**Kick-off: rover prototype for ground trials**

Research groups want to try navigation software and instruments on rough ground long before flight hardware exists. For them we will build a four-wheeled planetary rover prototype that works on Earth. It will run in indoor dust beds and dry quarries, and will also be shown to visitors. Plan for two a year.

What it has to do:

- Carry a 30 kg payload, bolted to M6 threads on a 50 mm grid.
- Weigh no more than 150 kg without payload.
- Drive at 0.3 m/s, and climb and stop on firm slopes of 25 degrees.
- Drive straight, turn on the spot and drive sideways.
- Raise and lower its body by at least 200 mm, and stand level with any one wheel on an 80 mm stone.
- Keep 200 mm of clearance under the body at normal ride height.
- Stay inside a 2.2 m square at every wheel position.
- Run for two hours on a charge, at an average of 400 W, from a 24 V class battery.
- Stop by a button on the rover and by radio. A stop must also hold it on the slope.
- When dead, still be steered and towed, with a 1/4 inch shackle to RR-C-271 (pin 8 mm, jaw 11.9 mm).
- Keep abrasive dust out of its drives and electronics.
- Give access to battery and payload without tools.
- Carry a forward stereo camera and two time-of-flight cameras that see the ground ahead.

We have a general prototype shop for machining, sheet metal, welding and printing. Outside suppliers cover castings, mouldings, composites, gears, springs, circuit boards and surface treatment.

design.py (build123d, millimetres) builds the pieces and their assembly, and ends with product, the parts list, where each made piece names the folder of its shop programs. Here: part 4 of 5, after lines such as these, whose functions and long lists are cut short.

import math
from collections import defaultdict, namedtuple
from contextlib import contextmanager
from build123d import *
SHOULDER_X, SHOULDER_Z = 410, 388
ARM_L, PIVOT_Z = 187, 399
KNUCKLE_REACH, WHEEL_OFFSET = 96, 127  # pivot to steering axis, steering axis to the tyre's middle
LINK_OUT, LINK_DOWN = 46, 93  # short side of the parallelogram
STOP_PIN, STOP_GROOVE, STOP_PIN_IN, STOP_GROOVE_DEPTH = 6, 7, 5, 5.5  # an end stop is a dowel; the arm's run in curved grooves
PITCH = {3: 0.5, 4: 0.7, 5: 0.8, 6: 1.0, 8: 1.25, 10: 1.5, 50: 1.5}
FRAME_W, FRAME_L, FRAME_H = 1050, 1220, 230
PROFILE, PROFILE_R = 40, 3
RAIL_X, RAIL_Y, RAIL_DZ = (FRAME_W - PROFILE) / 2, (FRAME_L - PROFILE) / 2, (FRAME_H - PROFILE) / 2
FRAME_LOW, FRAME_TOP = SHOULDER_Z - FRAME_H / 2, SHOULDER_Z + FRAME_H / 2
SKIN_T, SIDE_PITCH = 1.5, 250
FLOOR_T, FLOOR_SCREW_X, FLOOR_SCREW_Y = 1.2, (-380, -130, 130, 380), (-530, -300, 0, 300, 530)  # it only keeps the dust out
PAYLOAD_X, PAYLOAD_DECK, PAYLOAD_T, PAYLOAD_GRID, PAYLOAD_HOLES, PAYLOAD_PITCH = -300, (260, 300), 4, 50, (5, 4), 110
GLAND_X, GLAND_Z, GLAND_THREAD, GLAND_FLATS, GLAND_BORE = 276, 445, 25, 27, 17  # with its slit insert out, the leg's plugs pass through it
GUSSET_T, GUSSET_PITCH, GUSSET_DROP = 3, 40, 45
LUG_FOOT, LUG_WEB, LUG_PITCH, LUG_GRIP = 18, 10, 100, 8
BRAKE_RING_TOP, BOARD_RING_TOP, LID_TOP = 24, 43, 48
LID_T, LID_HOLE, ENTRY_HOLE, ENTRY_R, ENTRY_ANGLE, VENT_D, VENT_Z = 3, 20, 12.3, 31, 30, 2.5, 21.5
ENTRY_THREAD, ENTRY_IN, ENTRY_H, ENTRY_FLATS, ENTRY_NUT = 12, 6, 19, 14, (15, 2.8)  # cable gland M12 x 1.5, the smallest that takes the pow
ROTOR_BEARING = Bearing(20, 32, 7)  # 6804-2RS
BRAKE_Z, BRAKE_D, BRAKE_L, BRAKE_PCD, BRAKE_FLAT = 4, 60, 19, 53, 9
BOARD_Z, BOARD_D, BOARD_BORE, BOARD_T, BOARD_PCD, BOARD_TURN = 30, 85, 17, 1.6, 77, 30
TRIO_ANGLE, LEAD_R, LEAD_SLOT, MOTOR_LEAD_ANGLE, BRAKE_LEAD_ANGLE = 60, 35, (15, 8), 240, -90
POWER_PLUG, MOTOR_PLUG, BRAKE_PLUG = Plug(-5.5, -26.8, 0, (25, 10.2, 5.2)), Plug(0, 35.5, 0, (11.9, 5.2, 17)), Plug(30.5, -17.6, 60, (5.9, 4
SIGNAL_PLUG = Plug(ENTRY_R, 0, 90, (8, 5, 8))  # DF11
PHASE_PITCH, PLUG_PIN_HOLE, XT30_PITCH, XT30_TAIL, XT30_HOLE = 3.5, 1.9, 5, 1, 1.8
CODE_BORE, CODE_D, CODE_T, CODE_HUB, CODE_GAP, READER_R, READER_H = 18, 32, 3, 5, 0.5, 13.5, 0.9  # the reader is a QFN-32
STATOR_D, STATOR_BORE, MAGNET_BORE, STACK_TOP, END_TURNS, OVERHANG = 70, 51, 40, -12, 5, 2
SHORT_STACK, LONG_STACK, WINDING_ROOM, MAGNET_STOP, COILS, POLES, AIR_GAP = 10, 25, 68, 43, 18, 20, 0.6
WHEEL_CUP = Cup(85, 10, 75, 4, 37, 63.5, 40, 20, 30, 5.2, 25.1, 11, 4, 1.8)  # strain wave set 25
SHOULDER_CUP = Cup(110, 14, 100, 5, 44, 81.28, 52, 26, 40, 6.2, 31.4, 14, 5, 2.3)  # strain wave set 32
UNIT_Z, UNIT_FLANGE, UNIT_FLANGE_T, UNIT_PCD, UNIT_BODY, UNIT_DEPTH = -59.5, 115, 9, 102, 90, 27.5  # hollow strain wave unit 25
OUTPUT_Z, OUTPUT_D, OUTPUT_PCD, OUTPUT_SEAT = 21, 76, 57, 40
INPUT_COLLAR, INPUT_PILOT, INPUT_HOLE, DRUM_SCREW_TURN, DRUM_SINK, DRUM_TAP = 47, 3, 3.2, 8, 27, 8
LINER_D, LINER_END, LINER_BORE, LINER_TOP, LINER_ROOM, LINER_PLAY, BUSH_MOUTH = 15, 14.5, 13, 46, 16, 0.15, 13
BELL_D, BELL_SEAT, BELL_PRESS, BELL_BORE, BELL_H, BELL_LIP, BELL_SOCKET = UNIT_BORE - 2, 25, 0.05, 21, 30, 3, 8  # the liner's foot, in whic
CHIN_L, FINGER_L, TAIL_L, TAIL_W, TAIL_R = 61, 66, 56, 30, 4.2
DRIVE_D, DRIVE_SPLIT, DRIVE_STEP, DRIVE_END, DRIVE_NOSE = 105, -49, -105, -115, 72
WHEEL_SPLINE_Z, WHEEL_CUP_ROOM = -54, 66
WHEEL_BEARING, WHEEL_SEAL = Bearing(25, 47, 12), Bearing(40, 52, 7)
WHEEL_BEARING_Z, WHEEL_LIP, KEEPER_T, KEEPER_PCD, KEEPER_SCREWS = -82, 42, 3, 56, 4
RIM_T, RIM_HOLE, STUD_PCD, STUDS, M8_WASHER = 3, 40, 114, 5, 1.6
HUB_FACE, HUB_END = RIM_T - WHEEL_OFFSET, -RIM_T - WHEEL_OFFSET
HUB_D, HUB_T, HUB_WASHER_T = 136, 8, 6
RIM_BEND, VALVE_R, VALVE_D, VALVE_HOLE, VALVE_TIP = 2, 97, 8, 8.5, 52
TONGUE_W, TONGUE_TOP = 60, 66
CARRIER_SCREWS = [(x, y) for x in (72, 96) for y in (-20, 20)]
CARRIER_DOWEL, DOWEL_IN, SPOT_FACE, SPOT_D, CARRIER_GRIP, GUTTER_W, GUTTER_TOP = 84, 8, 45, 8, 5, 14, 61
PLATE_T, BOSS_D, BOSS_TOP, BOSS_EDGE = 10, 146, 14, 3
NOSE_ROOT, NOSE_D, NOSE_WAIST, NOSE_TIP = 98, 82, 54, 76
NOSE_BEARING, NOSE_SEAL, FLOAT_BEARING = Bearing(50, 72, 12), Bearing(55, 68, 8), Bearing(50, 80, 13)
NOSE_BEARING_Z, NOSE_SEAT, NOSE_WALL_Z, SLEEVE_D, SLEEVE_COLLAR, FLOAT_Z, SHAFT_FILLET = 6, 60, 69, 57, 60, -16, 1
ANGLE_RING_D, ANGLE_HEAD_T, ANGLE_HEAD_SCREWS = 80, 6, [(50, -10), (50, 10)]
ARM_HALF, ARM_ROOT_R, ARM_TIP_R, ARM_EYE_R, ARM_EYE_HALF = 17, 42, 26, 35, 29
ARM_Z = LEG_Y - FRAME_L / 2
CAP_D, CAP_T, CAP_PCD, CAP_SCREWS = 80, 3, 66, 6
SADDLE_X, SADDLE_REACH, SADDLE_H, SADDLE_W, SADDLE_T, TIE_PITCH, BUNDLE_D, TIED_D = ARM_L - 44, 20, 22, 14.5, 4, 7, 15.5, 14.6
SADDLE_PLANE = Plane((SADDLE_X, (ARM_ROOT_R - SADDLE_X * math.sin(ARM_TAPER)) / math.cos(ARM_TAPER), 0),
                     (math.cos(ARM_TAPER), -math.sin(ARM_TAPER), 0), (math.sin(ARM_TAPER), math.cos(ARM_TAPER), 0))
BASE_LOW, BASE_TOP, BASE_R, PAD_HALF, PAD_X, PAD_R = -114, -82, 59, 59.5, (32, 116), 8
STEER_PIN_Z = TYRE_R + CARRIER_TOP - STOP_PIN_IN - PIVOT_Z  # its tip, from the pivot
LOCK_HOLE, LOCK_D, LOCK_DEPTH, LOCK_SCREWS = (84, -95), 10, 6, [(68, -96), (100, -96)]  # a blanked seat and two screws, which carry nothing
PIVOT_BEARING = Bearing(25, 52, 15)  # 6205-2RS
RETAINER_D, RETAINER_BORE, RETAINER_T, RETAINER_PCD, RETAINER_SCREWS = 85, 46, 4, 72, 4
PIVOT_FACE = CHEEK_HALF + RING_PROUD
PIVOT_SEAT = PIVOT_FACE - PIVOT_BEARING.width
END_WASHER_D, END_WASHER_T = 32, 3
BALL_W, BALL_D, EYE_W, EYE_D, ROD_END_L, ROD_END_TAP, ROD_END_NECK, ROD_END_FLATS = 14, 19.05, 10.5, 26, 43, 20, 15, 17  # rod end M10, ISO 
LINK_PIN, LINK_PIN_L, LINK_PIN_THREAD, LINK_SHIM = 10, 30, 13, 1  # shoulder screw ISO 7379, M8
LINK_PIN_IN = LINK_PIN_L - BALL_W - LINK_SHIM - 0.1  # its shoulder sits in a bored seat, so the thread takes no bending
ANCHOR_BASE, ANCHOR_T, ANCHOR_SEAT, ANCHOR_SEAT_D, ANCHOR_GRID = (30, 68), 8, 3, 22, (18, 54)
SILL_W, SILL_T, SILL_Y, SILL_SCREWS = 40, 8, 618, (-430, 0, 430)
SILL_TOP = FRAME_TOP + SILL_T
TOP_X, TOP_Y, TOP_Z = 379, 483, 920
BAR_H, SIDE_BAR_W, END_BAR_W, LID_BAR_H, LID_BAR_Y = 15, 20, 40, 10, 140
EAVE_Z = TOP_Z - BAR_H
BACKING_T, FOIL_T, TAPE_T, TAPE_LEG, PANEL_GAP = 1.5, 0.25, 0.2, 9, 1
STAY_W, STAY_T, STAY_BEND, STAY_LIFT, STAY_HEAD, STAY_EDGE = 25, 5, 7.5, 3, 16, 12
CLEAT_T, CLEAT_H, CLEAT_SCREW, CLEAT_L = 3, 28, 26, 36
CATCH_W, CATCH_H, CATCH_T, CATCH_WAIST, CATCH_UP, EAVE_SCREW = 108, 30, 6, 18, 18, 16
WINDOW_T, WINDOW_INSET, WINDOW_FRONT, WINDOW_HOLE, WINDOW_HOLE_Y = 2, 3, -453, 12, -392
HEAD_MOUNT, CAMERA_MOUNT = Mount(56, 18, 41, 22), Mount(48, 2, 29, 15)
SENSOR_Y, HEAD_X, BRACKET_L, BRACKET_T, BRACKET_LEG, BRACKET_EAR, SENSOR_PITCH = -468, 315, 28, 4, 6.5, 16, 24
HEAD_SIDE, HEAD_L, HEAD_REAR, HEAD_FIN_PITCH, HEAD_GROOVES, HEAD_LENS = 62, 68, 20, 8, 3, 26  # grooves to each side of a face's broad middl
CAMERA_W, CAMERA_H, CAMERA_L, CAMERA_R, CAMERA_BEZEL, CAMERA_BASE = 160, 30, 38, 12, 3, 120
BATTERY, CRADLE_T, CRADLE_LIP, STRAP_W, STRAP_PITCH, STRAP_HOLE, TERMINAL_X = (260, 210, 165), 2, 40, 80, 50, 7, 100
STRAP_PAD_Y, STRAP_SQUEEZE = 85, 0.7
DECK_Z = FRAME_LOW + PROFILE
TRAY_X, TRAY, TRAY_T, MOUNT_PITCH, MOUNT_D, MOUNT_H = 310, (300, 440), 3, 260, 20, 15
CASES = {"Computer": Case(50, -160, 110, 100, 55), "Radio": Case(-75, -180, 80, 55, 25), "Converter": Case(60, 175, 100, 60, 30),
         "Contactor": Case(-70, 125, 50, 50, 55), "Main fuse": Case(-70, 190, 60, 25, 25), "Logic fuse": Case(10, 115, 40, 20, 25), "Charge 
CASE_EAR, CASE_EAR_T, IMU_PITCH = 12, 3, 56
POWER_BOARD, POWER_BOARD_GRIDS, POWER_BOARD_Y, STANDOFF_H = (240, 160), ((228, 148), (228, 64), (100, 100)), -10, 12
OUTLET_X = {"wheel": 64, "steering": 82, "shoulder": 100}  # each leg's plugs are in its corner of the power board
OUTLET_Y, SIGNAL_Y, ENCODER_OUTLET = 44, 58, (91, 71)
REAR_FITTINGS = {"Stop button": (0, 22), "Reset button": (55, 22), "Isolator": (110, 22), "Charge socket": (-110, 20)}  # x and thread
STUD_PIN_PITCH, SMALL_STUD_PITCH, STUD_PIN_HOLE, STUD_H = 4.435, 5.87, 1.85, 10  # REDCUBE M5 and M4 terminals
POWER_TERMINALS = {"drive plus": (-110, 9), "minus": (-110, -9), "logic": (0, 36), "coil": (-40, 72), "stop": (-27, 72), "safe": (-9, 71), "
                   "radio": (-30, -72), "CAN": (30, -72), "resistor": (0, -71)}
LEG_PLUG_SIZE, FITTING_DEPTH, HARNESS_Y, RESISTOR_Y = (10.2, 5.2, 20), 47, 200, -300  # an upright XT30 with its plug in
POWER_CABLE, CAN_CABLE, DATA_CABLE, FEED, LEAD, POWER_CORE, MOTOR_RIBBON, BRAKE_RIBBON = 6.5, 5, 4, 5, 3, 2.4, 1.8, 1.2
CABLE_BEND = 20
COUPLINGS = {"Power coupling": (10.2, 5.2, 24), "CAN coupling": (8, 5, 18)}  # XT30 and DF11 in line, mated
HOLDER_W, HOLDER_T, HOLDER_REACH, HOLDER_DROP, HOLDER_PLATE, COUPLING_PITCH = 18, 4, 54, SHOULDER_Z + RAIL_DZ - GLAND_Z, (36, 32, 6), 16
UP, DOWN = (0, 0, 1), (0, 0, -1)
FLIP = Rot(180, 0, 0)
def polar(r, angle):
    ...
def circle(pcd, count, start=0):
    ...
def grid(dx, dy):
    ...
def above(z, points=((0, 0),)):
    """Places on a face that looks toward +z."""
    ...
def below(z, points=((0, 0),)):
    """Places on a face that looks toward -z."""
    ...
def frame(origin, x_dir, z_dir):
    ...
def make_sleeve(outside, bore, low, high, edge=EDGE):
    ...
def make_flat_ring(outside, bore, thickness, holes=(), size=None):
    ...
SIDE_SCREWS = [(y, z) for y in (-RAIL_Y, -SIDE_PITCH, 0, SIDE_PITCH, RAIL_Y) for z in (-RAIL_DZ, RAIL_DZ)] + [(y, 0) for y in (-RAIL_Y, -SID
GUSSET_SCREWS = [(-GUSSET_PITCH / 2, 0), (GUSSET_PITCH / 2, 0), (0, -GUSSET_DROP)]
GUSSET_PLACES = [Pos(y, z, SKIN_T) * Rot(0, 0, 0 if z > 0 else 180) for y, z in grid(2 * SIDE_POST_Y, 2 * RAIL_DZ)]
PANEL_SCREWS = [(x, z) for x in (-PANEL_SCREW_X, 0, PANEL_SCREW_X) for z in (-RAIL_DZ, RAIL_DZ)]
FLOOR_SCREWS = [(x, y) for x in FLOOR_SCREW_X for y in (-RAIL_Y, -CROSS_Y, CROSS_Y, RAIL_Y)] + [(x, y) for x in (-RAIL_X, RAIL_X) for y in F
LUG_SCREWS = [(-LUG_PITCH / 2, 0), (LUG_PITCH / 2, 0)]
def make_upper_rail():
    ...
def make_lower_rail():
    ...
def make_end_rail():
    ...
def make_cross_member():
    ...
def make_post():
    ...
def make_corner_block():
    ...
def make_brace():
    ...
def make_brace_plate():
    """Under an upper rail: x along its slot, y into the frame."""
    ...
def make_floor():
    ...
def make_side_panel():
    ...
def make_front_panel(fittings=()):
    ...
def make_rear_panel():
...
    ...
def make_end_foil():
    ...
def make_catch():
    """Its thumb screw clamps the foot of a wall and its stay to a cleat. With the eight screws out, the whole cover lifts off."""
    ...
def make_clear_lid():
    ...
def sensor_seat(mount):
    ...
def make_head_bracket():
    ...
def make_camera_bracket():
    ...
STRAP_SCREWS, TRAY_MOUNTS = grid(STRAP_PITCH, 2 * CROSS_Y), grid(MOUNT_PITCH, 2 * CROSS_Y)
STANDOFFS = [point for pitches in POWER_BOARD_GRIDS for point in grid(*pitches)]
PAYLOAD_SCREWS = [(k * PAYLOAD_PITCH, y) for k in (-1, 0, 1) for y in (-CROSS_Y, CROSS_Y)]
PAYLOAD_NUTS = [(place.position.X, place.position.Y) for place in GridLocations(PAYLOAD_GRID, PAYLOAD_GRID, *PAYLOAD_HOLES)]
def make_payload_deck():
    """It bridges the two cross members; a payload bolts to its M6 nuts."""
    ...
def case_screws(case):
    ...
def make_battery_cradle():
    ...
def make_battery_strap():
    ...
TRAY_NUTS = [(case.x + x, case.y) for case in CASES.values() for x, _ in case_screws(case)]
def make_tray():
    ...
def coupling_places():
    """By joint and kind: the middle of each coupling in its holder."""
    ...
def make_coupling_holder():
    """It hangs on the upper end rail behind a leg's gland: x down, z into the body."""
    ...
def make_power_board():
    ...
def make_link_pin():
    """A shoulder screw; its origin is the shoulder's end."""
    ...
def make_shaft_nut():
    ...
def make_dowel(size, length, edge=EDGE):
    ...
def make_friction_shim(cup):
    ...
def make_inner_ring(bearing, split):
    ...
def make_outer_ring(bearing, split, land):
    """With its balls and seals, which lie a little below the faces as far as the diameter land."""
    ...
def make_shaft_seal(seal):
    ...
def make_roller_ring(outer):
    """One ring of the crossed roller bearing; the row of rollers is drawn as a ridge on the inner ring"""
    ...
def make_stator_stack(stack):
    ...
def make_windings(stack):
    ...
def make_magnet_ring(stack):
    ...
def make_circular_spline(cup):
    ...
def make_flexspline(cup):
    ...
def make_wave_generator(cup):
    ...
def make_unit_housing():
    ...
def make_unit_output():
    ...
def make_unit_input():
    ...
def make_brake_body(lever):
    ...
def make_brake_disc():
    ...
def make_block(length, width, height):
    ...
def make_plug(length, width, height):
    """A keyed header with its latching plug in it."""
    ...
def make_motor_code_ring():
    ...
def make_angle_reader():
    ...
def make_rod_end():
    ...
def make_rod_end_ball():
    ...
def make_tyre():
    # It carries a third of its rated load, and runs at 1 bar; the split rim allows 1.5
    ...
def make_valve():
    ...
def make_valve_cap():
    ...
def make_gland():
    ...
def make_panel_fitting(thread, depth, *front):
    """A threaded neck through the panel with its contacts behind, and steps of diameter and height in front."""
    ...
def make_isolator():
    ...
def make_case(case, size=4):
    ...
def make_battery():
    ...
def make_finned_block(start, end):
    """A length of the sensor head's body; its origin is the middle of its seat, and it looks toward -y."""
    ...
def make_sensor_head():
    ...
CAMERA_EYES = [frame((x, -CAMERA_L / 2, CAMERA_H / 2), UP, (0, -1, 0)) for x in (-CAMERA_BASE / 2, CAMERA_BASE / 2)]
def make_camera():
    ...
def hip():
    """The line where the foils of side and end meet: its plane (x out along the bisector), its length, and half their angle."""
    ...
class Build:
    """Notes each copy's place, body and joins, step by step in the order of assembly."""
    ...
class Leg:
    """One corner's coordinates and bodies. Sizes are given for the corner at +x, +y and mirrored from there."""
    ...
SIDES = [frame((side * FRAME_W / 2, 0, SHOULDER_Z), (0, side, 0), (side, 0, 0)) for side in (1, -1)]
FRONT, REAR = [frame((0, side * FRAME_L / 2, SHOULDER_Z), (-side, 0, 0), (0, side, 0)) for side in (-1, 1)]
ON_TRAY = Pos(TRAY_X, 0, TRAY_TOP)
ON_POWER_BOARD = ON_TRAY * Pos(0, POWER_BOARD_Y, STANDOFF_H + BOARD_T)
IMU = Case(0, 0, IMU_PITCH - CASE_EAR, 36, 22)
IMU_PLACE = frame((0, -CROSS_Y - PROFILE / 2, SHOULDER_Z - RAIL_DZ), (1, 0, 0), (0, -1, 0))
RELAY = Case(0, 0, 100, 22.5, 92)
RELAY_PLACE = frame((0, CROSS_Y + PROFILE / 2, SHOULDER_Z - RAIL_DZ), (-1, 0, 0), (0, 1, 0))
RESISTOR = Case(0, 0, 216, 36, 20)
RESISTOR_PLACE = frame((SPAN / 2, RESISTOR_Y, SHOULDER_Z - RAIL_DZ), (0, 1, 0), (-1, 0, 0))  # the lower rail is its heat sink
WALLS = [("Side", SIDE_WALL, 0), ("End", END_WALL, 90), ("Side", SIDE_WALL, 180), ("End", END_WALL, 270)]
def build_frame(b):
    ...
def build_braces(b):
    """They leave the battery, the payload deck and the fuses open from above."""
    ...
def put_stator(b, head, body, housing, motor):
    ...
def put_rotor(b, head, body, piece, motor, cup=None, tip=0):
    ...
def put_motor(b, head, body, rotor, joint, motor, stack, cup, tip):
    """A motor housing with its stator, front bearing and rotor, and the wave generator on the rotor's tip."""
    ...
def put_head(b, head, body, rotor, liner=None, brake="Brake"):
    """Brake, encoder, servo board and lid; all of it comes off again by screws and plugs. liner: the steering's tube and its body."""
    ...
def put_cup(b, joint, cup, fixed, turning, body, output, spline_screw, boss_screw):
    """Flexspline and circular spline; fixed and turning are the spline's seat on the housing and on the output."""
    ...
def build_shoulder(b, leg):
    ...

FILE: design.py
def build_skins(b):
    floor = Pos(0, 0, FRAME_LOW - FLOOR_T)
    b.put("Floor", "chassis", floor, DOWN)
    b.slot_screws("Button screw M6x12", floor, below(0, FLOOR_SCREWS))
    lug = floor * below(0, [(0, -RAIL_Y)])[0]
    b.put("Tow lug", "chassis", lug)
    b.slot_screws("Cap screw M6x20", lug, above(LUG_GRIP, LUG_SCREWS))
    for side in SIDES:
        b.put("Side panel", "chassis", side)
        b.slot_screws("Cap screw M6x12", side, above(SKIN_T, SIDE_SCREWS))
        b.put_all("Gusset", "chassis", [side * place for place in GUSSET_PLACES])
        b.slot_screws("Cap screw M8x16", side, [place * hole for place in GUSSET_PLACES for hole in above(GUSSET_T, GUSSET_SCREWS)])
    for piece, end, fittings in (("Front panel", FRONT, {}), ("Rear panel", REAR, REAR_FITTINGS)):
        with b.group(piece.lower(), end, travel=160):
            b.put(piece, "chassis", end)
            glands = [(x, GLAND_Z - SHOULDER_Z) for x in (-GLAND_X, GLAND_X)]
            b.screws("Cable gland", "chassis", end, above(SKIN_T, glands))
            b.screws("Panel nut M25", "chassis", end, below(0, glands))
            for fitting, (x, thread) in fittings.items():
                b.screws(fitting, "chassis", end, above(SKIN_T, [(x, 0)]))
                b.screws(f"Panel nut M{thread}", "chassis", end, below(0, [(x, 0)]))
        b.slot_screws("Cap screw M6x12", end, above(SKIN_T, PANEL_SCREWS))

def build_electrics(b, legs):
    b.put("Inertial unit", "chassis", IMU_PLACE, (0, 1, 0), 250)
    b.slot_screws("Cap screw M6x12", IMU_PLACE, above(CASE_EAR_T, case_screws(IMU)))
    b.put("Safety relay", "chassis", RELAY_PLACE, (0, 1, 0), 250)
    b.slot_screws("Cap screw M6x12", RELAY_PLACE, above(CASE_EAR_T, case_screws(RELAY)))
    b.steps[-1].append({"put": [b.copy("Brake resistor", "chassis", RESISTOR_PLACE)], "path": [[-64, 0, 0], [0, 0, 300]]})
    b.slot_screws("Cap screw M6x12", RESISTOR_PLACE, above(CASE_EAR_T, case_screws(RESISTOR)))
    bay = Pos(PAYLOAD_X, 0, DECK_Z)
    with b.group("payload deck", bay, travel=250):
        plate = b.put("Payload deck", "chassis", bay)
        for place in below(0, PAYLOAD_NUTS):
            b.put("Clinch nut M6", "chassis", bay * place, travel=20, press=plate)
    b.slot_screws("Cap screw M6x14", bay, above(PAYLOAD_T, PAYLOAD_SCREWS))
    b.slot_screws("Rubber mount M6", Pos(TRAY_X, 0, DECK_Z), above(0, TRAY_MOUNTS))
    with b.group("tray", ON_TRAY, (-0.6, 0, 0.8), 300):  # aslant, under the brace plates
        tray = b.put("Tray", "chassis", ON_TRAY * Pos(0, 0, -TRAY_T))
        for place in below(-TRAY_T, TRAY_NUTS):
            b.put("Clinch nut M4", "chassis", ON_TRAY * place, travel=20, press=tray)
        for piece, case in CASES.items():
            b.put(piece, "chassis", ON_TRAY * Pos(case.x, case.y))
            b.screws("Cap screw M4x8", "chassis", ON_TRAY * Pos(case.x, case.y), above(CASE_EAR_T, case_screws(case)))
        b.screws("Standoff", "chassis", ON_POWER_BOARD, above(-BOARD_T - STANDOFF_H, STANDOFFS))
        with b.group("power board", ON_TRAY, travel=80):
            board = b.put("Power board", "chassis", ON_POWER_BOARD * Pos(0, 0, -BOARD_T))
            for leg in legs:
                for x in OUTLET_X.values():
                    b.put("Leg plug", "chassis", leg.outlet(x, OUTLET_Y), travel=30, solder=board)
                    b.put("CAN plug", "chassis", leg.outlet(x, SIGNAL_Y), travel=30, solder=board)
                b.put("CAN plug", "chassis", leg.outlet(*ENCODER_OUTLET), travel=30, solder=board)
        b.screws("Button screw M3x8", "chassis", ON_POWER_BOARD, above(0, STANDOFFS))
    b.screws("Cap screw M6x8", "chassis", ON_TRAY, above(0, TRAY_MOUNTS))
    deck = Pos(0, 0, DECK_Z + CRADLE_T)
    b.put("Battery cradle", "chassis", Pos(0, 0, DECK_Z), travel=250)
    b.put("Battery", "chassis", deck, travel=250)
    with b.group("strap", deck, travel=250):
        strap = b.put("Battery strap", "chassis", deck * Rot(0, 0, 90))
        for y in (-STRAP_PAD_Y, STRAP_PAD_Y):
            b.put("Buffer", "chassis", deck * Pos(0, y, BATTERY[2] - STRAP_SQUEEZE), DOWN, glue=strap)
    b.slot_screws("Cap screw M6x14", deck, above(CRADLE_T, STRAP_SCREWS))
    for leg in legs:
        with b.group("couplings", leg.holder, (-1, 0, 0), 100):
            holder = b.put("Coupling holder", "chassis", leg.holder)
            for (_, piece), place in coupling_places().items():
                b.put(piece, "chassis", leg.holder * place * Pos(0, 0, -COUPLINGS[piece][2] / 2), travel=30, glue=holder)  # by the body's half
        b.slot_screws("Cap screw M6x14", leg.holder, above(HOLDER_T))


def build_drive(b, leg):
    d, axle, carrier, wheel, rotor = leg.drive, leg.axle, leg.carrier, leg.wheel, f"{leg.name} wheel rotor"
    housing = b.put("Drive housing", carrier, d)
    b.put("Dowel 5x16", carrier, d * DRIVE_TOP * Pos(CARRIER_DOWEL, 0, DRIVE_D / 2 - DOWEL_IN))  # shut in between two blind holes
    for k in (2, 1):
        b.unit({"Wheel bearing outer": carrier, "Wheel bearing inner": wheel}, d * Pos(0, 0, WHEEL_BEARING_Z - k * WHEEL_BEARING.width))
    b.put("Bearing keeper", carrier, d * Pos(0, 0, WHEEL_BEARING_Z))
    b.screws("Button screw M4x10", carrier, d, above(WHEEL_BEARING_Z + KEEPER_T, circle(KEEPER_PCD, KEEPER_SCREWS)))
    shaft = b.put("Wheel shaft", wheel, axle)
    b.put("Wheel seal", carrier, d * Pos(0, 0, DRIVE_END), DOWN, press=housing)
    with b.group("hub", axle, DOWN, 60):
        b.put("Hub", wheel, axle, press=shaft)
        b.screws("Cap screw M8x30", wheel, axle, above(HUB_FACE + HUB_T, WHEEL_STUDS))  # the wheel's studs
    b.put("Hub washer", wheel, axle * below(HUB_END)[0])
    b.screws("Sunk screw M8x20", wheel, axle, below(HUB_END - HUB_WASHER_T))
    seat = Pos(0, 0, WHEEL_SPLINE_Z)
    flexspline = put_cup(b, "Wheel", WHEEL_CUP, d * seat, axle * seat, carrier, wheel, "Cap screw M4x16", "Cap screw M4x12")
    with b.group("wheel motor", d, travel=60):
        leg.motors["wheel"], generator = put_motor(b, d, carrier, rotor, "Wheel", "Short motor", SHORT_STACK, WHEEL_CUP, WHEEL_SPLINE_Z)
    leg.gears["wheel"] = [generator, flexspline]
    b.screws("Cap screw M3x30", carrier, d, above(-MOTOR_SINK, MOTOR_HOLES), 90)
    put_head(b, d, carrier, rotor)


def build_leg(b, leg):
    k, head, knuckle, carrier, arm, rotor = leg.pivot, leg.drum, leg.knuckle, leg.carrier, leg.arm, f"{leg.name} steering rotor"
    unit, saddle = leg.drum * below(UNIT_Z)[0], leg.upper * SADDLE_PLANE.location
    pin_seat = BALL_W / 2 + LINK_SHIM + LINK_PIN_IN
    with b.group("leg", leg.shoulder, travel=150):
        body = b.put("Knuckle", knuckle, k)
        for flank in on_sides(PAD_HALF, [LOCK_HOLE]):
            b.put("Blanking plug", knuckle, k * flank * Pos(0, 0, 1 - LOCK_DEPTH), travel=20, press=body)
        for flank in on_sides(PAD_HALF, LOCK_SCREWS):
            b.screws("Cap screw M3x5", knuckle, k, [flank], 20)
        b.put("Dowel 6x20", knuckle, k * STEER_PINS[leg.hand] * Pos(0, 0, STEER_PIN_Z), DOWN, press=body)
        _, output, shaft = b.unit({"Steering reducer": knuckle, "Steering reducer output": carrier, "Steering reducer input": rotor}, unit)
        b.screws("Cap screw M4x16", knuckle, unit, above(UNIT_FLANGE_T, UNIT_HOLES))
        housing = b.put("Steering housing", knuckle, head, travel=140)
        b.screws("Cap screw M3x20", knuckle, head, above(-DRUM_SINK, DRUM_SCREWS), 130)
        leg.motors["steering"] = [put_stator(b, head, knuckle, housing, "Short motor"), put_rotor(b, head, rotor, "Steering rotor shaft", "Short motor")]
        leg.gears["steering"] = [shaft, output]
        b.screws("Cap screw M3x20", rotor, head, above(STACK_TOP + OVERHANG, INPUT_HOLES))
        with b.group("carrier", k, DOWN, 140):
            seat = b.put("Carrier", carrier, leg.drive * DRIVE_TOP)
            foot = b.put("Liner foot", carrier, head, press=seat)
            liner = b.put("Cable liner", carrier, head, press=foot)
        b.screws("Cap screw M4x10", carrier, unit, above(OUTPUT_Z + CARRIER_GRIP, OUTPUT_SCREWS))
        put_head(b, head, knuckle, rotor, (liner, carrier))
        with b.group("wheel drive", k, DOWN, 120):
            build_drive(b, leg)
        b.screws("Cap screw M6x30", carrier, leg.drive * DRIVE_TOP, above(TONGUE_TOP, CARRIER_SCREWS))

        root = b.put("Arm", arm, leg.upper, (-1, 0, 0))
        for place in above(NOSE_TIP - STOP_PIN_IN, ARM_DOWELS):
            b.put("Dowel 6x28", arm, leg.shaft * place, DOWN, press=root)  # it clocks the arm on the shaft and comes off with the leg; its tip is the arm's end stop
        b.put("Cable saddle", arm, saddle)
        b.screws("Cap screw M4x10", arm, saddle, above(SADDLE_T))
        b.put("Pivot pin", arm, k * on_sides(0, [(0, 0)])[0], travel=130)
        for flank in (k * place for place in on_sides(0, [(0, 0)])):
            b.put("Pivot spacer", arm, flank)
            b.unit({"Pivot bearing outer": knuckle, "Pivot bearing inner": arm}, flank * Pos(0, 0, PIVOT_SEAT))
            b.put("Pivot washer", arm, flank * Pos(0, 0, PIVOT_FACE))
            b.screws("Button screw M8x16", arm, flank, above(PIVOT_FACE + END_WASHER_T))
            b.put("Pivot retainer", knuckle, flank * Pos(0, 0, PIVOT_FACE))
            b.screws("Cap screw M4x12", knuckle, flank, above(PIVOT_FACE + RETAINER_T, RETAINER_HOLES))

        with b.group("link", leg.lower, DOWN, 40):
            b.put("Link rod", leg.link, leg.lower * Pos(ARM_L / 2, 0) * Rot(0, 90, 0))
            for eye, holder in ((leg.lower, "chassis"), (leg.lower * Pos(ARM_L, 0) * Rot(0, 0, 180), knuckle)):
                b.put("Jam nut M10", leg.link, eye * Plane.YZ.offset(ROD_END_L).location, DOWN, 30)
                b.unit({"Rod end": leg.link, "Rod end ball": holder}, eye * frame((0, 0, 0), (0, 1, 0), (-1, 0, 0)), travel=30)
        outer = leg.lower * Pos(ARM_L, 0)
        b.put("Link shim", knuckle, outer * Pos(0, 0, BALL_W / 2), (0, -1, 0), 40)
        b.screws("Link pin", knuckle, outer, below(pin_seat))
    b.put("Link shim", "chassis", leg.lower * Pos(0, 0, -BALL_W / 2 - LINK_SHIM), (0, -leg.hand, 0), 40)
    b.screws("Link pin", "chassis", leg.lower, above(-pin_seat), 140)
    b.put("Shoulder cap", arm, leg.shaft * Pos(0, 0, ARM_Z + ARM_HALF))
    b.screws("Cap screw M5x45", arm, leg.shaft, above(ARM_Z + ARM_HALF + CAP_T, CAP_HOLES))
    for dx in (-TIE_PITCH / 2, TIE_PITCH / 2):
        tie = b.copy("Cable tie", arm, saddle * Pos(SADDLE_REACH + dx, 0, SADDLE_H))
        b.steps[-1].append({"put": [tie], "in_place": "threaded"})
        b.joins.append([tie, f"Cable saddle-{len(b.places['Arm'])}", "tie"])
    for holder, place in leg.ties:
        b.steps[-1].append({"put": [b.copy("Bundle tie", holder, place)], "in_place": "tied"})
    b.steps[-1].append({"put": [b.copy("Loop tie", leg.carrier, leg.loop_tie)], "in_place": "tied"})


def build_link_post(b, leg):
    post = leg.shoulder * Pos(-LINK_DOWN, leg.hand * LINK_OUT, PLATE_T)
    b.put("Link post", "chassis", post)
    b.screws("Cap screw M5x16", "chassis", post, above(ANCHOR_T, grid(*ANCHOR_GRID)))


def build_wheel(b, leg):
    middle = leg.axle * Pos(0, 0, -WHEEL_OFFSET)
    with b.group("wheel", middle, DOWN, 120):
        b.put("Inner rim", leg.wheel, middle)
        valve = middle * FLIP * Pos(VALVE_R, 0)
        tyre = [b.copy("Valve", leg.wheel, valve), b.copy("Tyre", leg.wheel, middle)]
        b.step(tyre, valve)
        b.joins.append([*tyre, "glue"])  # the valve comes vulcanised to the inner tube
        with b.group("outer rim", middle, DOWN, 100):
            rim = b.put("Outer rim", leg.wheel, middle * FLIP)
            for place in above(-RIM_T, RIM_STUDS):
                b.put("Rim stud", leg.wheel, middle * place, DOWN, 60, press=rim)
        b.screws("Lock nut M6", leg.wheel, middle, above(RIM_T, RIM_STUDS))
        b.put("Valve cap", leg.wheel, valve)
    b.screws("Washer M8", leg.wheel, leg.axle, below(HUB_END, WHEEL_STUDS))
    b.screws("Wheel nut M8", leg.wheel, leg.axle, below(HUB_END - M8_WASHER, WHEEL_STUDS))


def build_sensor(b, x, mount):
    foot = Pos(x, SENSOR_Y, TOP_Z)
    seat = foot * sensor_seat(mount)
    with b.group("sensor", foot, travel=60):
        if mount is HEAD_MOUNT:
            b.put("Head bracket", "chassis", foot)
            lens = seat * frame((0, 3 - HEAD_L / 2, HEAD_SIDE / 2), UP, (0, -1, 0))
            b.step([b.copy("Sensor head", "chassis", seat), b.copy("Sensor heat sink", "chassis", seat), b.copy("Sensor lens", "chassis", lens)], seat)
        else:
            b.put("Camera bracket", "chassis", foot)
            b.step([b.copy("Stereo camera", "chassis", seat), *[b.copy("Camera lens", "chassis", seat * eye * Pos(0, 0, -3)) for eye in CAMERA_EYES]], seat)
        b.screws("Cap screw M4x10", "chassis", seat, below(-BRACKET_T, SENSOR_SCREWS))
    b.screws("Cap screw M4x25", "chassis", foot, below(-BAR_H, ear_holes(mount)))
    b.screws("Lock nut M4", "chassis", foot, above(BRACKET_T, ear_holes(mount)), 12)


def build_sills(b):
    edges = {"Side": (FRAME_W / 2, RAIL_X), "End": (SILL_Y, RAIL_Y)}
    for kind, wall, turn in WALLS:
        edge, slot = edges[kind]
        b.put(f"{kind} sill", "chassis", Rot(0, 0, turn) * Pos(edge, 0, FRAME_TOP))
        b.slot_screws("Cap screw M6x18", Rot(0, 0, turn), above(SILL_TOP, [(slot, y) for y in SILL_SCREWS]))
        for foot in (Rot(0, 0, turn) * Pos(wall.foot, y, SILL_TOP) for y in (-wall.stay, wall.stay)):
            with b.group("cleat", foot, travel=40):
                cleat = b.put(f"{kind} cleat", "chassis", foot)
                b.put("Clinch nut M4", "chassis", foot * wall_face(wall) * below(-BACKING_T - STAY_T - CLEAT_T, [(0, CATCH_UP)])[0], travel=10, press=cleat)
            b.screws("Cap screw M5x10", "chassis", foot, above(CLEAT_T, [(-CLEAT_SCREW, 0)]))


def build_cover_frame(b):
    b.put("Side bar", "chassis", Pos(TOP_X, 0, EAVE_Z))
    b.put_all("Lid bar", "chassis", [Rot(0, 0, turn) * Pos(LID_BAR_Y + SIDE_BAR_W / 2, 0, TOP_Z - LID_BAR_H) for turn in (90, 270)])
    b.put("Side bar", "chassis", Rot(0, 0, 180) * Pos(TOP_X, 0, EAVE_Z))
    for turn in (0, 180):
        b.screws("Sunk screw M3x25", "chassis", Rot(0, 0, turn) * Pos(TOP_X, 0, EAVE_Z), LID_BAR_SCREWS)
    for piece, turn in (("Rear bar", 90), ("Front bar", 270)):
        bar = Rot(0, 0, turn) * Pos(TOP_Y, 0, EAVE_Z)
        b.put(piece, "chassis", bar)
        b.screws("Sunk screw M5x50", "chassis", bar, END_BAR_SCREWS)
    for x, mount in SENSORS:
        build_sensor(b, x, mount)


def build_wall(b, kind, wall, turn):
    face, stations = Rot(0, 0, turn) * wall_plane(wall).location, (-wall.stay, wall.stay)
    feet = [Rot(0, 0, turn) * Pos(wall.foot, y, SILL_TOP) for y in stations]
    stays = b.put_all(f"{kind} stay", "chassis", feet, DOWN, 30)
    b.put_all("Button screw M4x10", "chassis", [foot * Pos(slope(wall)) * below(-STAY_T, [(-STAY_HEAD, 0)])[0] for foot in feet])
    with b.group("wall", face, travel=80):
        backing = b.put(f"{kind} backing", "chassis", face * Pos(0, 0, -BACKING_T))
        foil = b.put(f"{kind} foil", "chassis", face, glue=backing)
    b.joins += [[backing, stay, "glue"] for stay in stays]  # transfer tape down each stay keeps the wall flat when the cover is off
    b.screws("Button screw M4x6", "chassis", face, above(FOIL_T, [(x, slope(wall).length - EAVE_SCREW) for x in stations]))
    return foil


def build_cover(b):
    """Frame, walls, lid and sensors are one hood, which goes on and comes off whole."""
    with b.group("cover", Location(), travel=120):
        build_cover_frame(b)
        foils, edge = [build_wall(b, *wall) for wall in WALLS], hip()[0]
        for sx, sy in grid(2, 2):
            origin, x_dir, z_dir = [(sx * v.X, sy * v.Y, v.Z) for v in (edge.origin, edge.x_dir, edge.z_dir)]
            tape = b.put("Corner tape", "chassis", frame(origin, x_dir, z_dir), (1, 0, 0), 30)
            b.joins += [[tape, foils[0 if sx > 0 else 2], "glue"], [tape, foils[1 if sy > 0 else 3], "glue"]]
        tape = b.put("Lid tape", "chassis", Pos(0, 0, TOP_Z), (0, 1, 1), 150)
        b.joins += [[tape, bar, "glue"] for bar in b.bodies["chassis"] if " bar-" in bar]
        window = Pos(0, 0, TOP_Z + TAPE_T)
        with b.group("clear lid", window, (0, 1, 1), 150):
            lid = b.put("Clear lid", "chassis", window, glue=tape)
            for place in above(WINDOW_T, [(x, WINDOW_HOLE_Y) for x, _ in SENSORS]):
                b.put("Sensor grommet", "chassis", window * place, travel=20, snap=lid)
    for _, wall, turn in WALLS:
        face, catches = Rot(0, 0, turn) * wall_plane(wall).location, [(x, CATCH_UP) for x in (-wall.stay, wall.stay)]
        b.screws("Catch", "chassis", face, above(FOIL_T, catches))
        b.screws("Thumb screw", "chassis", face, above(FOIL_T + CATCH_T - 2, catches))


# ---- Harness
def via(body, place, at, way):
    """A point of a cable and its direction there, from the coordinates of place."""
    point = (place * Pos(at)).position
    return [body, point, ((place * Pos(at) * Pos(way)).position - point).normalized()]


def cable(d, *through, finish="black rubber"):
    return {"d": d, "finish": finish, "through": list(through)}


def into_head(body, head, entry):
    """Through a lid's gland: the CAN cable to the plug below it, the power cable to where its sheath ends."""
    end = LID_TOP - ENTRY_IN if entry == ENTRIES[0] else BOARD_Z + BOARD_T + SIGNAL_PLUG.size[2]
    return [via(body, head, (*entry, z), DOWN) for z in (LID_TOP + ENTRY_H, end)]


def head_leads(body, head):
    """The power cable's two cores, and the leads of motor and brake. These lie round the brake, so that the board lifts out to be unplugged."""
    deck = head * Rot(0, 0, BOARD_TURN)

    def at(r, angle, z, way):
        return via(body, head * Rot(0, 0, angle), (r, 0, z), way)

    def loop(start, z, plug, sense):
        end, mouth = math.degrees(math.atan2(plug.y, plug.x)) + BOARD_TURN, BOARD_Z - plug.size[2]
        stations = ((start + 11 * sense, z), ((start + end) / 2, (z + mouth - 7) / 2), (end - 11 * sense, mouth - 7))
        return [at(LEAD_R + 0.5, angle, height, (0, sense, 0)) for angle, height in stations] + [via(body, deck, (plug.x, plug.y, mouth), UP)]

    x, y = polar(ENTRY_R, -ENTRY_ANGLE - BOARD_TURN)
    length, _, height = POWER_PLUG.size
    leads = [cable(POWER_CORE, via(body, deck, (x, y + side * POWER_CORE / 2, LID_TOP - ENTRY_IN), DOWN),
                   via(body, deck, (POWER_PLUG.x + length / 2, POWER_PLUG.y + side * XT30_PITCH / 2, BOARD_Z + BOARD_T + height / 2), (-1, 0, 0)), finish=finish)
             for side, finish in ((1, "red plastic"), (-1, "black plastic"))]
    motor = [at(r, MOTOR_LEAD_ANGLE, z, UP) for r, z in ((LEAD_R - 3, STACK_TOP + END_TURNS), (LEAD_R - 1.5, BRAKE_Z))] + loop(MOTOR_LEAD_ANGLE, BRAKE_Z + 7, MOTOR_PLUG, -1)
    brake = [at(BRAKE_D / 2, BRAKE_LEAD_ANGLE, BRAKE_Z + 11, (1, 0, 0))] + loop(BRAKE_LEAD_ANGLE, BRAKE_Z + 11, BRAKE_PLUG, 1)
    return leads + [cable(MOTOR_RIBBON, *motor, finish="red plastic"), cable(BRAKE_RIBBON, *brake, finish="red plastic")]


def leg_cables(leg):
    def at(body, point, way):
        return [body, leg.point(point), Vector(leg.point(way)).normalized()]

    def from_plug(x, y, top, height):
        plug = (leg.outlet(x, y) * Pos(0, 0, top)).position
        return [["chassis", plug, UP], at("chassis", (leg.sx * plug.X, HARNESS_Y, height), (0, 1, 0))]

    saddle, cables = leg.upper * SADDLE_PLANE.location, []
    for d, coupling, entry, side, row in zip((POWER_CABLE, CAN_CABLE), COUPLINGS, ENTRIES, (-1, 1), ((OUTLET_Y, LEG_PLUG_SIZE[2]), (SIGNAL_Y, SIGNAL_PLUG.size[2]))):
        lane, half = side * ((POWER_CABLE + CAN_CABLE - d) / 2 + 0.1), COUPLINGS[coupling][2] / 2  # side by side, the two are centred in each bore
        for joint, level in (("steering", 1), ("wheel", -1)):
            tier, joined = level * (d / 2 + 0.1), leg.holder * coupling_places()[joint, coupling]
            cables.append(cable(d, *from_plug(OUTLET_X[joint], *row, GLAND_Z + 4 * level - 8 * side - 4), via("chassis", joined, (0, 0, half), DOWN)))
            run = [via("chassis", joined, (0, 0, -half), DOWN)] + [via("chassis", leg.holder, (HOLDER_DROP - tier, -lane, -PROFILE - y), DOWN) for y in (-12, 30)]
            sag, crest, arch = (via(body, tie, (0, lane, tier), (1, 0, 0)) for body, tie in leg.ties)
            # The sag before the shoulder pays out as the arm goes down to its stop, and the arch over the drum as it goes up
            run += [sag, crest, *[via(leg.arm, saddle, (SADDLE_REACH + dx, lane, SADDLE_H + BUNDLE_D / 2 - 1 + tier), (1, 0, 0)) for dx in (-18, 8)], arch]
            if joint == "steering":
                run += [via(leg.knuckle, leg.drum, (entry[0] - 18, entry[1] / 2, LID_TOP + 70), (1, 0.25 * side, 0)), via(leg.knuckle, leg.drum, (entry[0] + 4, entry[1], LID_TOP + 45), DOWN)]
                run += into_head(leg.knuckle, leg.drum, entry)
            else:
                carrier, bow, gutter = leg.drive * DRIVE_TOP, LID_TOP + ENTRY_H + CABLE_BEND, GUTTER_TOP - 5
                run += [via(leg.knuckle, leg.drum, (3, lane, LID_TOP + 32), DOWN), via(leg.knuckle, leg.drum, (0, lane, LID_TOP + 4), DOWN),
                        via(leg.carrier, carrier, (0, lane, GUTTER_TOP + BELL_H + 6), DOWN), via(leg.carrier, carrier, (3, lane, gutter + CABLE_BEND), DOWN),
                        *[via(leg.carrier, carrier, (x, lane, gutter), (-1, 0, 0)) for x in (3 - CABLE_BEND, -TAIL_L - 4)], via(leg.carrier, leg.loop_tie, (0, -lane, 0), (1, 0, 0)),
                        via(leg.carrier, leg.drive, (entry[0] - CABLE_BEND, entry[1], bow), (1, 0, 0))]
                run += into_head(leg.carrier, leg.drive, entry)
            cables.append(cable(d, *run))
        cables.append(cable(d, *from_plug(OUTLET_X["shoulder"], *row, SHOULDER_Z + 26 - 4 * side), *into_head(leg.casing, leg.shoulder_head, entry)))
    reader = (ANGLE_RING_D / 2 + 2, -14 * leg.hand, -ANGLE_HEAD_T / 2)
    cables.append(cable(LEAD, *from_plug(*ENCODER_OUTLET, SIGNAL_PLUG.size[2], GLAND_Z + 14), via("chassis", leg.shoulder, (66, -52 * leg.hand, -90), UP),
                        via("chassis", leg.shoulder, (60, -46 * leg.hand, -30), UP), via("chassis", leg.shoulder, reader, (0, leg.hand, 0))))
    for body, head in ((leg.casing, leg.shoulder_head), (leg.knuckle, leg.drum), (leg.carrier, leg.drive)):
        cables += head_leads(body, head)
    return cables


def body_cables():
    def on(piece, dx=0, dy=0):
        case = CASES[piece]
        return ON_TRAY * Pos(case.x + dx, case.y + dy, case.height)

    def behind(fitting, dx=0):
        return REAR * Pos(REAR_FITTINGS[fitting][0] + dx, 0, SKIN_T - FITTING_DEPTH) * FLIP

    def board(terminal, height=0):
        return ON_POWER_BOARD * Pos(*POWER_TERMINALS[terminal], height)

    def wire(d, start, end, *between, finish="black rubber"):
        """It leaves one face and enters another, each along its z."""
        return cable(d, via("chassis", start, (0, 0, 0), UP), *[["chassis", p, Vector(w).normalized()] for p, w in between], via("chassis", end, (0, 0, 0), DOWN), finish=finish)

    def arch(d, start, end, rise, **look):
        a, c = start.position, end.position
        return wire(d, start, end, (((a.X + c.X) / 2, (a.Y + c.Y) / 2, max(a.Z, c.Z) + rise), (c.X - a.X, c.Y - a.Y, 0)), **look)

    def relay(terminal):
        return RELAY_PLACE * Pos(12 * terminal - 42, 0, RELAY.height)

    def to_tray(d, terminal, end):
        """From the safety relay up behind the battery, and over the tray."""
        x, to, height = relay(terminal).position.X, end.position, 405 + 7 * terminal
        return wire(d, relay(terminal), end, ((x + 30, 295, 345), (0.5, 0, 1)), ((x + 130, 235, height), (1, -1, 0)), ((to.X - 8, to.Y + 45, height), (0.3, -1, 0)))

    minus, plus = above(DECK_Z + CRADLE_T + BATTERY[2] + 12, [(TERMINAL_X, -50), (TERMINAL_X, 50)])
    red = {"finish": "red plastic"}
    cables = [arch(8, plus, on("Main fuse", -20), 60, **red),
              wire(8, on("Main fuse", 20), behind("Isolator", -5), ((120, 350, 450), (-1, 0.6, 0)), **red),
              wire(8, on("Contactor", -12, 12), behind("Isolator", 5), ((80, 310, 480), (-1, 0.7, 0)), **red),
              arch(8, on("Contactor", 12, -12), board("drive plus", STUD_H), 45, **red),
              arch(8, minus, board("minus", STUD_H), 60),
              arch(FEED, on("Contactor", -12, 5), on("Logic fuse", -12), 35, **red),
              arch(FEED, on("Logic fuse", 12), board("logic", STUD_H), 40, **red),
              wire(POWER_CABLE, board("resistor"), RESISTOR_PLACE * Pos(40, 0, RESISTOR.height), ((445, -130, 405), (0, -1, 0)), ((432, RESISTOR_Y + 40, 335), DOWN)),
              arch(FEED, on("Main fuse", 20, -6), on("Charge fuse", -12), 55, **red),
              wire(FEED, on("Charge fuse", 12), behind("Charge socket", -5), ((330, 240, 402), (-1, 1, 0)), **red),
              wire(FEED, minus * Pos(-5, 5), behind("Charge socket"), ((75, -10, 520), (0, 1, 0)), ((90, 300, 480), (0, 1, -0.4))),
              to_tray(POWER_CABLE, 0, board("safe")),
              to_tray(DATA_CABLE, 1, board("stop")),
              to_tray(DATA_CABLE, 2, on("Contactor", 0, -12)),
              to_tray(DATA_CABLE, 3, on("Radio", 0, 15)),
              to_tray(DATA_CABLE, 4, on("Computer", -40, 30)),
              wire(DATA_CABLE, relay(5), behind("Charge socket", 5)),
              wire(DATA_CABLE, relay(6), behind("Stop button")),
              wire(DATA_CABLE, relay(7), behind("Reset button")),
              arch(DATA_CABLE, board("coil"), on("Contactor", 12, 12), 35),
              arch(DATA_CABLE, board("radio"), on("Radio", -20), 40),
              arch(POWER_CABLE, board("converter"), on("Converter", 20), 45),
              arch(POWER_CABLE, on("Converter", -20), on("Computer", 40, 30), 70),
              arch(DATA_CABLE, board("CAN"), on("Computer", 0, 30), 35),
              arch(DATA_CABLE, on("Radio", 20), on("Computer", -40, -10), 35),
              wire(DATA_CABLE, IMU_PLACE * Pos(0, 0, IMU.height), on("Computer", -40, -35), ((180, -270, 440), (1, 0, 0.4)))]
    for k, (x, mount) in enumerate(SENSORS):
        length, height = (HEAD_L, 24) if mount is HEAD_MOUNT else (CAMERA_L, CAMERA_H / 2)
        socket = Pos(x, SENSOR_Y, TOP_Z) * sensor_seat(mount) * frame((0, length / 2, height), UP, (0, 1, 0))
        loop = [((x / 3 - 80, -400 + 15 * k, 480), DOWN), ((120, -380 + 15 * k, 330), (1, 0, 0)), ((300 + 20 * k, -250, 415), (1, 1, 0))]  # the cover lifts 200 before they are unplugged
        cables.append(wire(DATA_CABLE, socket, on("Computer", 20 * k, -35), *[((x, WINDOW_HOLE_Y, TOP_Z + z), DOWN) for z in (WINDOW_T + 3, -30)], *loop, finish="light grey plastic"))
    return cables


def made(piece, material, finish, **more):
    return {piece: {"folder": piece.lower().replace(" ", "_"), "material": material, "finish": finish, **more}}


def bought(name, *parts):
    """A unit as sold. Each of its parts: piece, material, finish, grams and, if it has any, its threads."""
    return {piece: {"bought": name, "material": material, "finish": finish, "grams": grams, **({"threads": threads[0]} if threads else {})} for piece, material, finish, grams, *threads in parts}


def threads(size, start, end, points=((0, 0),), male=False, pitch=None):
    return [{"male": male, "d": size, "pitch": pitch or PITCH[size], "from": [x, y, start], "to": [x, y, end]} for x, y in points]


if __name__ == "__main__":
    legs = [Leg("front left", 1, -1, 8), Leg("front right", -1, -1, 0), Leg("rear left", 1, 1, 90), Leg("rear right", -1, 1, 0)]
    b = Build()
    build_frame(b)
    for leg in legs:
        build_shoulder(b, leg)
        build_link_post(b, leg)
    build_skins(b)
    build_electrics(b, legs)
    for leg in legs:
        build_leg(b, leg)
        build_wheel(b, leg)
    build_braces(b)
    build_sills(b)
    build_cover(b)

    assembly = Compound(children=[
        *b.copies("Upper rail", make_upper_rail()),  # Upper rail
        *b.copies("Lower rail", make_lower_rail()),  # Lower rail
        *b.copies("End rail", make_end_rail()),  # End rail
        *b.copies("Cross member", make_cross_member()),  # Cross member
        *b.copies("Post", make_post()),  # Post
        *b.copies("Corner block", make_corner_block()),  # Corner block
        *b.copies("Brace", make_brace()),  # Brace
        *b.copies("Brace plate", make_brace_plate()),  # Brace plate
        *b.copies("Tow lug", make_tow_lug()),  # Tow lug
        *b.copies("Brake ring", make_brake_ring()),  # Brake ring
        *b.copies("Board ring", make_board_ring()),  # Board ring
        *b.copies("Drum lid", make_drum_lid()),  # Drum lid
        *b.copies("Steering housing", make_steering_housing()),  # Steering housing
        *b.copies("Cable liner", make_cable_liner()),  # Cable liner
        *b.copies("Liner foot", make_liner_foot()),  # Liner foot
        *b.copies("Wheel motor housing", make_wheel_motor_housing()),  # Wheel motor housing

        *b.copies("Drive housing", make_drive_housing()),  # Drive housing
        *b.copies("Shoulder plate", make_shoulder_plate()),  # Shoulder plate
        *b.copies("Mirrored shoulder plate", make_mirrored_shoulder_plate()),  # Mirrored shoulder plate
        *b.copies("Gear housing", make_gear_housing()),  # Gear housing
        *b.copies("Bearing cap", make_bearing_cap()),  # Bearing cap
        *b.copies("Shoulder motor housing", make_shoulder_motor_housing()),  # Shoulder motor housing
        *b.copies("Shoulder cap", make_shoulder_cap()),  # Shoulder cap
        *b.copies("Spring seat", make_spring_seat()),  # Spring seat
        *b.copies("Bump post", make_bump_post()),  # Bump post
        *b.copies("Stop block", make_stop_block()),  # Stop block
        *b.copies("Pivot retainer", make_pivot_retainer()),  # Pivot retainer
        *b.copies("Side sill", make_side_sill()),  # Side sill
        *b.copies("End sill", make_end_sill()),  # End sill
        *b.copies("Side bar", make_side_bar()),  # Side bar
        *b.copies("Front bar", make_front_bar()),  # Front bar
        *b.copies("Rear bar", make_rear_bar()),  # Rear bar
        *b.copies("Lid bar", make_lid_bar()),  # Lid bar
        *b.copies("Shoulder nose", make_shoulder_nose()),  # Shoulder nose
        *b.copies("Arm", make_arm()),  # Arm
        *b.copies("Knuckle", make_knuckle()),  # Knuckle
        *b.copies("Carrier", make_carrier()),  # Carrier
        *b.copies("Hub", make_hub()),  # Hub
        *b.copies("Link post", make_link_post()),  # Link post
        *b.copies("Reaction lever", make_reaction_lever()),  # Reaction lever
        *b.copies("Spring ledge", make_spring_ledge()),  # Spring ledge
        *b.copies("Outer spacer", make_outer_spacer()),  # Outer spacer
        *b.copies("Inner spacer", make_inner_spacer()),  # Inner spacer
        *b.copies("Encoder sleeve", make_encoder_sleeve()),  # Encoder sleeve
        *b.copies("Floor", make_floor()),  # Floor
        *b.copies("Side panel", make_side_panel()),  # Side panel
        *b.copies("Front panel", make_front_panel()),  # Front panel
        *b.copies("Rear panel", make_rear_panel()),  # Rear panel
        *b.copies("Gusset", make_gusset()),  # Gusset
        *b.copies("Side stay", make_side_stay()),  # Side stay
        *b.copies("End stay", make_end_stay()),  # End stay
        *b.copies("Side cleat", make_side_cleat()),  # Side cleat
        *b.copies("End cleat", make_end_cleat()),  # End cleat
        *b.copies("Battery cradle", make_battery_cradle()),  # Battery cradle
        *b.copies("Battery strap", make_battery_strap()),  # Battery strap
        *b.copies("Tray", make_tray()),  # Tray
        *b.copies("Payload deck", make_payload_deck()),  # Payload deck
        *b.copies("Inner rim", make_inner_rim()),  # Inner rim
        *b.copies("Outer rim", make_outer_rim()),  # Outer rim
        *b.copies("Shoulder shaft", make_shoulder_shaft()),  # Shoulder shaft
        *b.copies("Wheel shaft", make_wheel_shaft()),  # Wheel shaft
        *b.copies("Pivot pin", make_pivot_pin()),  # Pivot pin
        *b.copies("Link rod", make_link_rod()),  # Link rod
        *b.copies("Steering rotor shaft", make_steering_rotor_shaft()),  # Steering rotor shaft
        *b.copies("Wheel rotor shaft", make_wheel_rotor_shaft()),  # Wheel rotor shaft
        *b.copies("Shoulder rotor shaft", make_shoulder_rotor_shaft()),  # Shoulder rotor shaft
        *b.copies("Pivot spacer", make_pivot_spacer()),  # Pivot spacer
        *b.copies("Pivot washer", make_pivot_washer()),  # Pivot washer
        *b.copies("Hub washer", make_hub_washer()),  # Hub washer
        *b.copies("Rotor washer", make_rotor_washer()),  # Rotor washer
        *b.copies("Wheel cup washer", make_wheel_cup_washer()),  # Wheel cup washer
        *b.copies("Shoulder cup washer", make_shoulder_cup_washer()),  # Shoulder cup washer
        *b.copies("Bearing keeper", make_bearing_keeper()),  # Bearing keeper
        *b.copies("Nose keeper", make_nose_keeper()),  # Nose keeper
        *b.copies("Liner bush", make_liner_bush()),  # Liner bush
        *b.copies("Suspension spring", make_suspension_spring()),  # Suspension spring
        *b.copies("Buffer", make_buffer()),  # Buffer
        *b.copies("Catch", make_catch()),  # Catch
        *b.copies("Head bracket", make_head_bracket()),  # Head bracket
        *b.copies("Camera bracket", make_camera_bracket()),  # Camera bracket
        *b.copies("Cable saddle", make_cable_saddle()),  # Cable saddle
        *b.copies("Coupling holder", make_coupling_holder()),  # Coupling holder
        *b.copies("Side backing", make_side_backing()),  # Side backing
        *b.copies("End backing", make_end_backing()),  # End backing
        *b.copies("Side foil", make_side_foil()),  # Side foil
        *b.copies("End foil", make_end_foil()),  # End foil
        *b.copies("Clear lid", make_clear_lid()),  # Clear lid
        *b.copies("Servo board", make_servo_board()),  # Servo board
        *b.copies("Power board", make_power_board()),  # Power board
        *b.copies("Short motor stator", make_stator_stack(SHORT_STACK)),  # Short motor stator
        *b.copies("Short motor windings", make_windings(SHORT_STACK)),  # Short motor windings
        *b.copies("Short motor rotor", make_magnet_ring(SHORT_STACK)),  # Short motor rotor
        *b.copies("Long motor stator", make_stator_stack(LONG_STACK)),  # Long motor stator
        *b.copies("Long motor windings", make_windings(LONG_STACK)),  # Long motor windings
        *b.copies("Long motor rotor", make_magnet_ring(LONG_STACK)),  # Long motor rotor
        *b.copies("Wheel circular spline", make_circular_spline(WHEEL_CUP)),  # Wheel circular spline
        *b.copies("Wheel flexspline", make_flexspline(WHEEL_CUP)),  # Wheel flexspline
        *b.copies("Wheel wave generator", make_wave_generator(WHEEL_CUP)),  # Wheel wave generator
        *b.copies("Shoulder circular spline", make_circular_spline(SHOULDER_CUP)),  # Shoulder circular spline
        *b.copies("Shoulder flexspline", make_flexspline(SHOULDER_CUP)),  # Shoulder flexspline
        *b.copies("Shoulder wave generator", make_wave_generator(SHOULDER_CUP)),  # Shoulder wave generator
        *b.copies("Steering reducer", make_unit_housing()),  # Steering reducer
        *b.copies("Steering reducer output", make_unit_output()),  # Steering reducer output
        *b.copies("Steering reducer input", make_unit_input()),  # Steering reducer input
        *b.copies("Wheel friction shim", make_friction_shim(WHEEL_CUP)),  # Wheel friction shim
        *b.copies("Shoulder friction shim", make_friction_shim(SHOULDER_CUP)),  # Shoulder friction shim
        *b.copies("Shaft nut", make_shaft_nut()),  # Shaft nut
        *b.copies("Brake", make_brake_body(lever=True)),  # Brake
        *b.copies("Brake disc", make_brake_disc()),  # Brake disc
        *b.copies("Shoulder brake", make_brake_body(lever=False)),  # Shoulder brake
        *b.copies("Shoulder brake disc", make_brake_disc()),  # Shoulder brake disc
        *b.copies("Motor encoder ring", make_motor_code_ring()),  # Motor encoder ring
        *b.copies("Steering encoder ring", make_sleeve(CODE_D, LINER_END, 0, CODE_T, 0.1)),  # Steering encoder ring
        *b.copies("Encoder chip", make_block(5, 5, READER_H)),  # Encoder chip
        *b.copies("Shoulder encoder ring", make_sleeve(ANGLE_RING_D, SLEEVE_D, 0, CODE_T, 0.3)),  # Shoulder encoder ring
        *b.copies("Shoulder encoder reader", make_angle_reader()),  # Shoulder encoder reader
        *b.copies("Rotor bearing outer", make_outer_ring(ROTOR_BEARING, 23.8, 28.5)),  # Rotor bearing outer
        *b.copies("Rotor bearing inner", make_inner_ring(ROTOR_BEARING, 23.8)),  # Rotor bearing inner
        *b.copies("Pivot bearing outer", make_outer_ring(PIVOT_BEARING, 33.6, 46)),  # Pivot bearing outer
        *b.copies("Pivot bearing inner", make_inner_ring(PIVOT_BEARING, 33.6)),  # Pivot bearing inner
        *b.copies("Wheel bearing outer", make_outer_ring(WHEEL_BEARING, 33.5, 41)),  # Wheel bearing outer
        *b.copies("Wheel bearing inner", make_inner_ring(WHEEL_BEARING, 33.5)),  # Wheel bearing inner
        *b.copies("Shoulder bearing outer", make_outer_ring(NOSE_BEARING, 57.5, 65)),  # Shoulder bearing outer
        *b.copies("Shoulder bearing inner", make_inner_ring(NOSE_BEARING, 57.5)),  # Shoulder bearing inner
        *b.copies("Casing bearing outer", make_roller_ring(outer=True)),  # Casing bearing outer
        *b.copies("Casing bearing inner", make_roller_ring(outer=False)),  # Casing bearing inner
        *b.copies("Shoulder seal", make_shaft_seal(NOSE_SEAL)),  # Shoulder seal
        *b.copies("Wheel seal", make_shaft_seal(WHEEL_SEAL)),  # Wheel seal
        *b.copies("Rod end", make_rod_end()),  # Rod end
        *b.copies("Rod end ball", make_rod_end_ball()),  # Rod end ball
        *b.copies("Link pin", make_link_pin()),  # Link pin
        *b.copies("Link shim", make_flat_ring(16, LINK_PIN + 0.1, LINK_SHIM)),  # Link shim
        *b.copies("Tyre", make_tyre()),  # Tyre
        *b.copies("Valve", make_valve()),  # Valve
        *b.copies("Valve cap", make_valve_cap()),  # Valve cap
        *b.copies("Sensor head", make_sensor_head()),  # Sensor head
        *b.copies("Sensor heat sink", make_finned_block(HEAD_L / 2 - HEAD_REAR, HEAD_L / 2)),  # Sensor heat sink
        *b.copies("Sensor lens", make_dowel(HEAD_LENS, 2.5)),  # Sensor lens
        *b.copies("Stereo camera", make_camera()),  # Stereo camera
        *b.copies("Camera lens", make_dowel(16, 2.5)),  # Camera lens
        *b.copies("Battery", make_battery()),  # Battery
        *b.copies("Computer", make_case(CASES["Computer"])),  # Computer
        *b.copies("Radio", make_case(CASES["Radio"])),  # Radio
        *b.copies("Converter", make_case(CASES["Converter"])),  # Converter
        *b.copies("Contactor", make_case(CASES["Contactor"])),  # Contactor
        *b.copies("Main fuse", make_case(CASES["Main fuse"])),  # Main fuse
        *b.copies("Logic fuse", make_case(CASES["Logic fuse"])),  # Logic fuse
        *b.copies("Charge fuse", make_case(CASES["Charge fuse"])),  # Charge fuse
        *b.copies("Safety relay", make_case(RELAY, 6)),  # Safety relay
        *b.copies("Brake resistor", make_case(RESISTOR, 6)),  # Brake resistor
        *b.copies("Inertial unit", make_case(IMU, 6)),  # Inertial unit
        *b.copies("Stop button", make_panel_fitting(REAR_FITTINGS["Stop button"][1], FITTING_DEPTH, 29.5, 11, 20, 20, 40, 39)),  # Stop button
        *b.copies("Reset button", make_panel_fitting(REAR_FITTINGS["Reset button"][1], FITTING_DEPTH, 29.5, 11, 22, 13)),  # Reset button
        *b.copies("Isolator", make_isolator()),  # Isolator
        *b.copies("Charge socket", make_panel_fitting(REAR_FITTINGS["Charge socket"][1], FITTING_DEPTH, 28, 4, 22, 16)),  # Charge socket
        *b.copies("Power plug", make_block(*POWER_PLUG.size)),  # Power plug
        *b.copies("CAN plug", make_plug(*SIGNAL_PLUG.size)),  # CAN plug
        *b.copies("Motor plug", make_block(*MOTOR_PLUG.size)),  # Motor plug
        *b.copies("Brake plug", make_plug(*BRAKE_PLUG.size)),  # Brake plug
        *b.copies("Leg plug", make_block(*LEG_PLUG_SIZE)),  # Leg plug
        *b.copies("Power coupling", make_block(*COUPLINGS["Power coupling"])),  # Power coupling
        *b.copies("CAN coupling", make_block(*COUPLINGS["CAN coupling"])),  # CAN coupling
        *b.copies("Cable gland", make_gland()),  # Cable gland
